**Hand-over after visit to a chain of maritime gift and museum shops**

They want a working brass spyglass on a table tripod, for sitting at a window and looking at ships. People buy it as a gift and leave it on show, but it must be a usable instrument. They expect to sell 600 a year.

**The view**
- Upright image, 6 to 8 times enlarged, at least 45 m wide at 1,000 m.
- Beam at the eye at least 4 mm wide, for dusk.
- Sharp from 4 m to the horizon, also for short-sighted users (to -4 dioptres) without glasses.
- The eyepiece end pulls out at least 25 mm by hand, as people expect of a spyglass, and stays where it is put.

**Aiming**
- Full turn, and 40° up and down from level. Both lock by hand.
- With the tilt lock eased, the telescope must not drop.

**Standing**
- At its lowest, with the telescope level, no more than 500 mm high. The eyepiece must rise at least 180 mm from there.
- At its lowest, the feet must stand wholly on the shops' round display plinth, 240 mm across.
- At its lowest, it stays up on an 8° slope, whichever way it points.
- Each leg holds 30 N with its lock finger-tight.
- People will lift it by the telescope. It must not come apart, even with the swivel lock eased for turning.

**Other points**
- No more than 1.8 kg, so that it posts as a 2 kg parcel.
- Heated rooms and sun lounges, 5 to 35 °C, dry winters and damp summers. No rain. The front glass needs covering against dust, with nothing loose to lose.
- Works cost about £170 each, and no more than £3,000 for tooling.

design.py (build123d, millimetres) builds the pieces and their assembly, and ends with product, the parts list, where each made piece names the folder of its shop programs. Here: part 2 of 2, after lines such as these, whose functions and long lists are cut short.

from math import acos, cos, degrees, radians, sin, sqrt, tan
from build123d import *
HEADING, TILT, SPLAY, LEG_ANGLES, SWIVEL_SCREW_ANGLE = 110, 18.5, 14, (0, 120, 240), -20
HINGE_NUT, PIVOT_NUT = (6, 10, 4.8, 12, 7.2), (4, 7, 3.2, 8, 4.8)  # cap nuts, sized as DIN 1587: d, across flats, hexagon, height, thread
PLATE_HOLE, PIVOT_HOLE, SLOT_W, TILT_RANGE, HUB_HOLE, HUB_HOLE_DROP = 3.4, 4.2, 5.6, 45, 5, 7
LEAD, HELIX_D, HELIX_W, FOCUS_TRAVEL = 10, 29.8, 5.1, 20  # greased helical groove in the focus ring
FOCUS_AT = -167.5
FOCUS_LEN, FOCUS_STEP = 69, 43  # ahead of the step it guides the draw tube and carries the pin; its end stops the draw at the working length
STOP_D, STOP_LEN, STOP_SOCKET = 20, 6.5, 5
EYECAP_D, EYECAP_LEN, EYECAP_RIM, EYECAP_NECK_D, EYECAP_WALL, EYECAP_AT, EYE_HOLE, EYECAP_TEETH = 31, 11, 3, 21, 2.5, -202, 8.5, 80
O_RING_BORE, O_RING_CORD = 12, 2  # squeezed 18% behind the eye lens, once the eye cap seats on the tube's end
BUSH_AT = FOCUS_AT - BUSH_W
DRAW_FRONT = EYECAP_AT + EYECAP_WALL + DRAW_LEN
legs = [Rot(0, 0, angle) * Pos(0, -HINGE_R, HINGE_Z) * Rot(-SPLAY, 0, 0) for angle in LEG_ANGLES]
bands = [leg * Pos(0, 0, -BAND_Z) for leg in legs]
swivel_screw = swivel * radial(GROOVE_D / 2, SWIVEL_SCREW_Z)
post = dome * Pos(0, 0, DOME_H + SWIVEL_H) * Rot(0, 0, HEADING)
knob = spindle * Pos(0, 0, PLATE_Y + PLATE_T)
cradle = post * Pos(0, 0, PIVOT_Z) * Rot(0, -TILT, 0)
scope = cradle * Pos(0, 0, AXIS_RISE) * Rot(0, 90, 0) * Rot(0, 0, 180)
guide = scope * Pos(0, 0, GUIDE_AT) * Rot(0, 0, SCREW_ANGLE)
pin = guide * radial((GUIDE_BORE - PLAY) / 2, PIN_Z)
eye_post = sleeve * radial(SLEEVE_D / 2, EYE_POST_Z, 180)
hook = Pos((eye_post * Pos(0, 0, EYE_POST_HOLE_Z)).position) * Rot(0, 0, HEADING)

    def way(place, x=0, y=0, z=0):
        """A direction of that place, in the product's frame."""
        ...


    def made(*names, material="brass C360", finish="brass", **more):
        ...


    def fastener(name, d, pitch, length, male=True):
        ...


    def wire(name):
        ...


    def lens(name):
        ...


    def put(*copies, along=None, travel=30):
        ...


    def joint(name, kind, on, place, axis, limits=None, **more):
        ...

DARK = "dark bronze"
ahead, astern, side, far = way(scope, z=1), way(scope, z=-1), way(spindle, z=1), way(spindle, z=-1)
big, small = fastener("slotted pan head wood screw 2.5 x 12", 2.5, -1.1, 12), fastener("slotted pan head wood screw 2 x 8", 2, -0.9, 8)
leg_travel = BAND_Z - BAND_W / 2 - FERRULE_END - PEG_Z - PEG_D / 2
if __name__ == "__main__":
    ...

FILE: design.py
    draw_in, draw_out = BUSH_AT - EYECAP_AT - EYECAP_LEN, DRAW_FRONT - STOP_SOCKET - FOCUS_AT - FOCUS_LEN
    focus_turn = FOCUS_TRAVEL / 2 / LEAD * 360

    product = {
        "name": "Brass spyglass on a wooden tripod",
        "yearly": 600,
        "pieces": {
            **made("Ferrule", "Foot", "Boss", "Pillar", "Dome", "Swivel sleeve", "Post", "Spindle", "Knob", "Barrel ring", "Front sleeve", "Retainer",
                   "Lens cap", "Eye post", "Reducer", "Guide tube", "Collar", "Pivot rod", "Stop ring", "Eye cap"),
            **made("Thumbscrew", "Peg", finish=DARK),
            **made("Drive pin", material="stainless steel 303", finish="stainless steel"),
            **made("Shoe", "Band", "Band eye", "Pad", "Side plate", "Draw tube", material="brass C260"),
            **made("Barrel", material="brass C260", inside="black paint"),
            **made("Head", material="brass CC754S"),
            **made("Nameplate", material="copper", finish="copper"),
            **made("Fixed rail", "Rail", "Slider", material="acacia", finish="mahogany"),  # stained red-brown
            **made("Draw liner", "Focus liner", "Cap liner", material="felt", finish="black felt"),
            # The focuser is aluminium to keep weight off the eye end
            **made("Focus ring", "Focus tube", "Bush", "Eyepiece spacer", "Field spacer", "Relay spacer", material="aluminium 6061-T6", finish="black anodised aluminium"),
            "Washer": {"bought": "ISO7089 M6", "finish": "brass"}, "Nut": {"bought": "ISO7040 M6", "finish": "brass"},
            "Hinge stud": {"bought": "ROD M6x50", "finish": "blackened steel"},
            "Hinge washer": {"bought": "DIN137 M6", "finish": "brass"}, "Drag spring": {"bought": "DIN137 M5", "finish": "blackened steel"},
            "Drag washer": {"bought": "NYLON M5", "finish": "black plastic"}, "O-ring": {"bought": f"ORING {O_RING_BORE}x{O_RING_CORD}"},
            "Hinge nut": fastener("flat-crowned cap nut M6", 6, 1, -HINGE_NUT[4], male=False),
            "Pivot nut": fastener("flat-crowned cap nut M4", 4, 0.7, -PIVOT_NUT[4], male=False),
            "Shoe screw": big, "Peg screw": big, "Ferrule screw": small, "Band screw": small,
            "Plate screw": fastener("slotted truss head screw M3 x 6", 3, 0.5, 6),
            "Collar screw": fastener("slotted cheese head screw DIN 84 M2 x 2", 2, 0.4, 2) | {"finish": DARK},
            "Spreader chain": wire("unwelded round link chain 9.8 x 1.4, 11 links"), "Cap chain": wire("unwelded oval link chain 7.1 x 5.6 x 1.2, 12 links"),
            "Centre ring": wire("jump ring 15 x 1.4"), "Jump ring": wire("jump ring 12 x 1.2"),
            "Objective": lens("cemented achromat lens 34, f 200"), "Erecting lens": lens("biconvex lens 16, f 25"), "Eyepiece lens": lens("plano-convex lens 16, f 40"),
        },
        "bodies": {
            "frame": [],
            "swivel screw": ["Thumbscrew-4"],
            "swivel": ["Post-1", "Spindle-1", "Drag spring-1", "Drag washer-1"],
            "tilt knob": ["Knob-1"],
            "tilt": ["Pivot rod-1", "Barrel-1", "Nameplate-1", "Front sleeve-1", "Objective-1", "Retainer-1", "Cap liner-1", "Eye post-1", "Reducer-1", "Guide tube-1",
                     *[f"{name}-{k}" for name in ("Side plate", "Pivot nut", "Barrel ring", "Collar", "Collar screw") for k in (1, 2)],
                     *[f"Plate screw-{k}" for k in (1, 2, 3, 4)]],
            "cap": ["Jump ring-1", "Cap chain-1", "Jump ring-2", "Eye post-2", "Lens cap-1"],
            "focus ring": ["Focus ring-1"],
            "focus": ["Focus tube-1", "Drive pin-1", "Bush-1", "Draw liner-1", "Focus liner-1"],
            "draw": ["Draw tube-1", "Stop ring-1", "Eye cap-1", "O-ring-1", "Eyepiece spacer-1", "Field spacer-1", "Relay spacer-1",
                     "Eyepiece lens-1", "Eyepiece lens-2", "Erecting lens-1", "Erecting lens-2"],
        },
        "joins": [
            # Thread lock; the hinge and pivot nuts and the plate and collar screws take it too
            ["Drive pin-1", "Focus tube-1", "glue"], ["Bush-1", "Focus tube-1", "glue"], ["Eye cap-1", "Draw tube-1", "glue"],
            # Contact adhesive
            ["Cap liner-1", "Front sleeve-1", "glue"], ["Draw liner-1", "Bush-1", "glue"], ["Focus liner-1", "Focus tube-1", "glue"],
            ["Nameplate-1", "Barrel-1", "glue"],
            # Soft solder
            ["Spindle-1", "Post-1", "solder"], ["Stop ring-1", "Draw tube-1", "solder"],
            ["Front sleeve-1", "Barrel-1", "solder"], ["Reducer-1", "Barrel-1", "solder"], ["Guide tube-1", "Reducer-1", "solder"],
            ["Barrel ring-1", "Barrel-1", "solder"], ["Barrel ring-2", "Barrel-1", "solder"],
            ["Eye post-1", "Front sleeve-1", "solder"], ["Eye post-2", "Lens cap-1", "solder"],
            ["Jump ring-1", "Cap chain-1", "linked"], ["Cap chain-1", "Jump ring-2", "linked"], ["Jump ring-2", "Eye post-2", "linked"],
        ],
        "joints": [
            joint("swivel screw", "screw", "frame", swivel_screw, way(swivel_screw, z=1), [0, 8 * 360], pitch=0.7, comes_out=True),
            joint("swivel", "hinge", "frame", post, [0, 0, 1], after={"swivel screw": 180}, holds_by=["Thumbscrew-4", "Post-1"]),
            joint("tilt knob", "screw", "swivel", knob, side, [0, 7 * 360], pitch=0.8, comes_out=True),
            # The pivot nuts draw the plates in on the drag spring until the eased tilt drags 0.35 N m, which holds the telescope at any angle
            joint("tilt", "hinge", "swivel", cradle, far, [-TILT_RANGE - TILT, TILT_RANGE - TILT], after={"tilt knob": 180, "cap": 55}, holds_by=["Knob-1", "Side plate-1"]),
            joint("cap", "hinge", "tilt", hook, far, slack=True),
            joint("focus ring", "hinge", "tilt", guide, ahead, [-focus_turn, focus_turn], holds_by=["Focus liner-1", "Guide tube-1"]),
            joint("focus", "slide", "tilt", guide, astern, [-FOCUS_TRAVEL / 2, FOCUS_TRAVEL / 2], holds_by=["Focus liner-1", "Guide tube-1"]),
            joint("draw", "turn-slide", "focus", guide, astern, [-draw_in, draw_out], holds_by=["Draw liner-1", "Draw tube-1"]),
        ],
        "couples": [{"follows": "focus", "drive": "focus ring", "ratio": LEAD / 360, "between": ["Drive pin-1", "Focus ring-1"]}],
        "stops": [
            *[{"joint": "tilt", "at": s * TILT_RANGE - TILT, "between": ["Side plate-1", "Spindle-1"]} for s in (-1, 1)],
            *[{"joint": "focus", "at": s * FOCUS_TRAVEL / 2, "between": ["Drive pin-1", "Guide tube-1"]} for s in (-1, 1)],
            {"joint": "draw.slide", "at": -draw_in, "between": ["Eye cap-1", "Bush-1"]},
            {"joint": "draw.slide", "at": draw_out, "between": ["Stop ring-1", "Focus tube-1"]},
        ],
        "slings": [],

        "order": [
            put("Head-1"), put("Pillar-1", along=[0, 0, 1]), put("Dome-1", along=[0, 0, 1]), put("Swivel sleeve-1", along=[0, 0, 1], travel=40),
            put("Washer-1", along=[0, 0, -1]), put("Nut-1", along=[0, 0, -1]),
        ],

        "show": [
            {"move": {"swivel screw": 180, "tilt knob": 180, "draw.slide": -draw_in, **{f"leg screw {n}": 360 for n in (1, 2, 3)}}, "seconds": 0.5},
            {"move": {f"slider {n}": 110 for n in (1, 2, 3)}, "seconds": 1},
            {"move": {f"leg screw {n}": 0 for n in (1, 2, 3)}, "seconds": 0.3},
            {"move": {"swivel": 70, "tilt": -30, "cap": 30}, "seconds": 1.3},
            {"move": {"swivel": 35, "tilt": 12, "cap": -12}, "seconds": 1},
            {"move": {"swivel screw": 0, "tilt knob": 0}, "seconds": 0.3},
            {"move": {"draw.slide": draw_out}, "seconds": 0.7},
            {"move": {"focus ring": -165}, "seconds": 1.1},
        ],
        "spec": {
            "size": [None, None, 495], "grams": 1700,
            "work": [{"drive": "focus ring", "by": "finger", "out": "focus", "travel": FOCUS_TRAVEL, "newtons": 10}],
            "loads": [{"joint": f"slider {n}", "newtons": 30} for n in (1, 2, 3)],
        },
    }

    for n, (leg, place) in enumerate(zip(legs, bands), 1):
        pair, three = (2 * n - 1, 2 * n), (3 * n - 2, 3 * n - 1, 3 * n)
        left, right, inward, outward, upward, downward = (way(leg, *v) for v in ((-1, 0, 0), (1, 0, 0), (0, 1, 0), (0, -1, 0), (0, 0, 1), (0, 0, -1)))
        product["bodies"] |= {
            f"leg {n}": [*[f"{name}-{n}" for name in ("Hinge stud", "Fixed rail", "Rail", "Band", "Boss", "Band eye", "Pad")],
                         *[f"{name}-{k}" for name in ("Hinge nut", "Hinge washer", "Ferrule", "Ferrule screw", "Band screw") for k in pair]],
            f"slider {n}": [*[f"{name}-{n}" for name in ("Slider", "Peg", "Peg screw", "Shoe", "Foot")], *[f"Shoe screw-{k}" for k in three]],
            f"leg screw {n}": [f"Thumbscrew-{n}"],
        }
        # Soft solder, which leaves the strip hard; it also runs into the band's lap
        product["joins"] += [[f"Boss-{n}", f"Band-{n}", "solder"], [f"Band eye-{n}", f"Band-{n}", "solder"], [f"Foot-{n}", f"Shoe-{n}", "solder"],
                             [f"Spreader chain-{n}", f"Band eye-{n}", "linked"], [f"Spreader chain-{n}", "Centre ring-1", "linked"]]
        product["joints"] += [
            # The cap nuts squeeze the wave washers to a drag of 0.4 N m, and turn with the ears; the legs close just past parallel, where their bands meet
            joint(f"leg {n}", "hinge", "frame", leg, right, [0, SPLAY + 1.5], lifted=True, holds_by=[f"Ferrule-{2 * n}", "Head-1"]),
            joint(f"leg screw {n}", "screw", f"leg {n}", place, right, [0, 15 * 360], pitch=0.7, comes_out=True),
            joint(f"slider {n}", "slide", f"leg {n}", place, downward, [0, leg_travel], lifted=True, after={f"leg screw {n}": 360}, holds_by=[f"Rail-{n}", f"Slider-{n}"]),
        ]
        product["stops"] += [{"joint": f"slider {n}", "at": 0, "between": [f"Slider-{n}", f"Ferrule-{2 * n}"]},
                             {"joint": f"slider {n}", "at": leg_travel, "between": [f"Peg-{n}", f"Band-{n}"]}]
        product["slings"] += [[f"Spreader chain-{n}", f"leg {n}", "frame"]]
        product["order"] += [
            {"group": f"slider {n}", "steps": [
                put(f"Shoe-{n}"), put(f"Foot-{n}", along=downward), put(f"Slider-{n}", along=upward), put(*[f"Shoe screw-{k}" for k in three], along=outward)]},
            {"group": f"leg {n}", "steps": [
                put(f"Band-{n}"), put(f"Boss-{n}", along=left, travel=15), put(f"Band eye-{n}", along=inward),
                {"put": [f"Pad-{n}"], "path": [way(leg, x=-12), way(leg, z=20)]},
                {"put": [f"Rail-{n}"], "path": [way(leg, x=-3), way(leg, z=50)]},
                put(f"Fixed rail-{n}", along=upward, travel=50), put(*[f"Band screw-{k}" for k in pair], along=left),
                put(*[f"Ferrule-{k}" for k in pair], along=upward), put(*[f"Ferrule screw-{k}" for k in pair], along=inward),
                put(f"@slider {n}", along=downward, travel=300), put(f"Peg-{n}", along=inward), put(f"Peg screw-{n}", along=inward),
                put(f"Thumbscrew-{n}", along=right)]},
            put(f"@leg {n}", along=outward, travel=40), put(f"Hinge stud-{n}", along=right, travel=50),
            *[put(f"{name}-{k}", along=end, travel=10) for k, end in zip(pair, (left, right)) for name in ("Hinge washer", "Hinge nut")],
            {"put": [f"Spreader chain-{n}"], "in_place": "opened"},  # its end link is bent open and shut round the eye
        ]

    product["order"] += [
        {"put": ["Centre ring-1"], "in_place": "opened"},
        # The felts are strips, curled into their seats
        {"group": "bush", "steps": [put("Bush-1"), {"put": ["Draw liner-1"], "in_place": "wound"}]},
        {"group": "draw tube", "steps": [put("Draw tube-1"), put("Stop ring-1", along=ahead)]},
        {"group": "focus tube", "steps": [put("Focus tube-1"), {"put": ["Focus liner-1"], "in_place": "wound"}, put("@draw tube", along=ahead, travel=110)]},
        {"group": "telescope", "steps": [
            # The body is soldered in a jig, with the eye post downward and the collar screws' holes upward, before glass or felt goes in
            put("Barrel-1"), put("Barrel ring-2", along=astern, travel=100), put("Barrel ring-1", along=astern),
            put("Reducer-1", along=astern), put("Guide tube-1", along=astern), put("Front sleeve-1", along=ahead), put("Eye post-1", along=way(eye_post, z=1)),
            put("Nameplate-1", along=way(scope, x=1)),
            put("Objective-1", along=ahead), put("Retainer-1", along=ahead), {"put": ["Cap liner-1"], "in_place": "wound"},
            put("Collar-2", along=astern, travel=50), put("Collar screw-2", along=way(pin, z=1)),
            put("@focus tube", along=astern, travel=90), put("Drive pin-1", along=way(pin, z=1)),
            {**put("Focus ring-1", along=astern, travel=100), "lead": LEAD, "at": list(guide.position)},
            put("Collar-1", along=astern, travel=70), put("Collar screw-1", along=way(pin, z=1)),
            *[put(copy, along=astern, travel=130) for copy in ("@bush", "Erecting lens-2", "Relay spacer-1", "Erecting lens-1", "Field spacer-1",
                                                               "Eyepiece lens-2", "Eyepiece spacer-1", "Eyepiece lens-1", "O-ring-1", "Eye cap-1")]]},
        {"group": "mount", "steps": [
            put("Post-1"), put("Spindle-1", along=far, travel=40), put("Pivot rod-1", along=side, travel=40),
            put("Drag spring-1", along=far), put("Drag washer-1", along=far),
            put("Side plate-1", along=side), put("Side plate-2", along=far), put("@telescope", along=way(scope, x=1), travel=40),
            put("Plate screw-1", "Plate screw-2", "Pivot nut-1", "Knob-1", along=side), put("Plate screw-3", "Plate screw-4", "Pivot nut-2", along=far)]},
        put("@mount", along=[0, 0, 1]), put("Thumbscrew-4", along=way(swivel_screw, z=1)),
        {"group": "cap", "steps": [put("Lens cap-1"), put("Eye post-2", along=[0, 0, 1]),
                                   {"put": ["Jump ring-2"], "in_place": "opened"}, {"put": ["Cap chain-1"], "in_place": "opened"}]},
        put("@cap", along=[0, 0, -1]), {"put": ["Jump ring-1"], "in_place": "opened"},
    ]
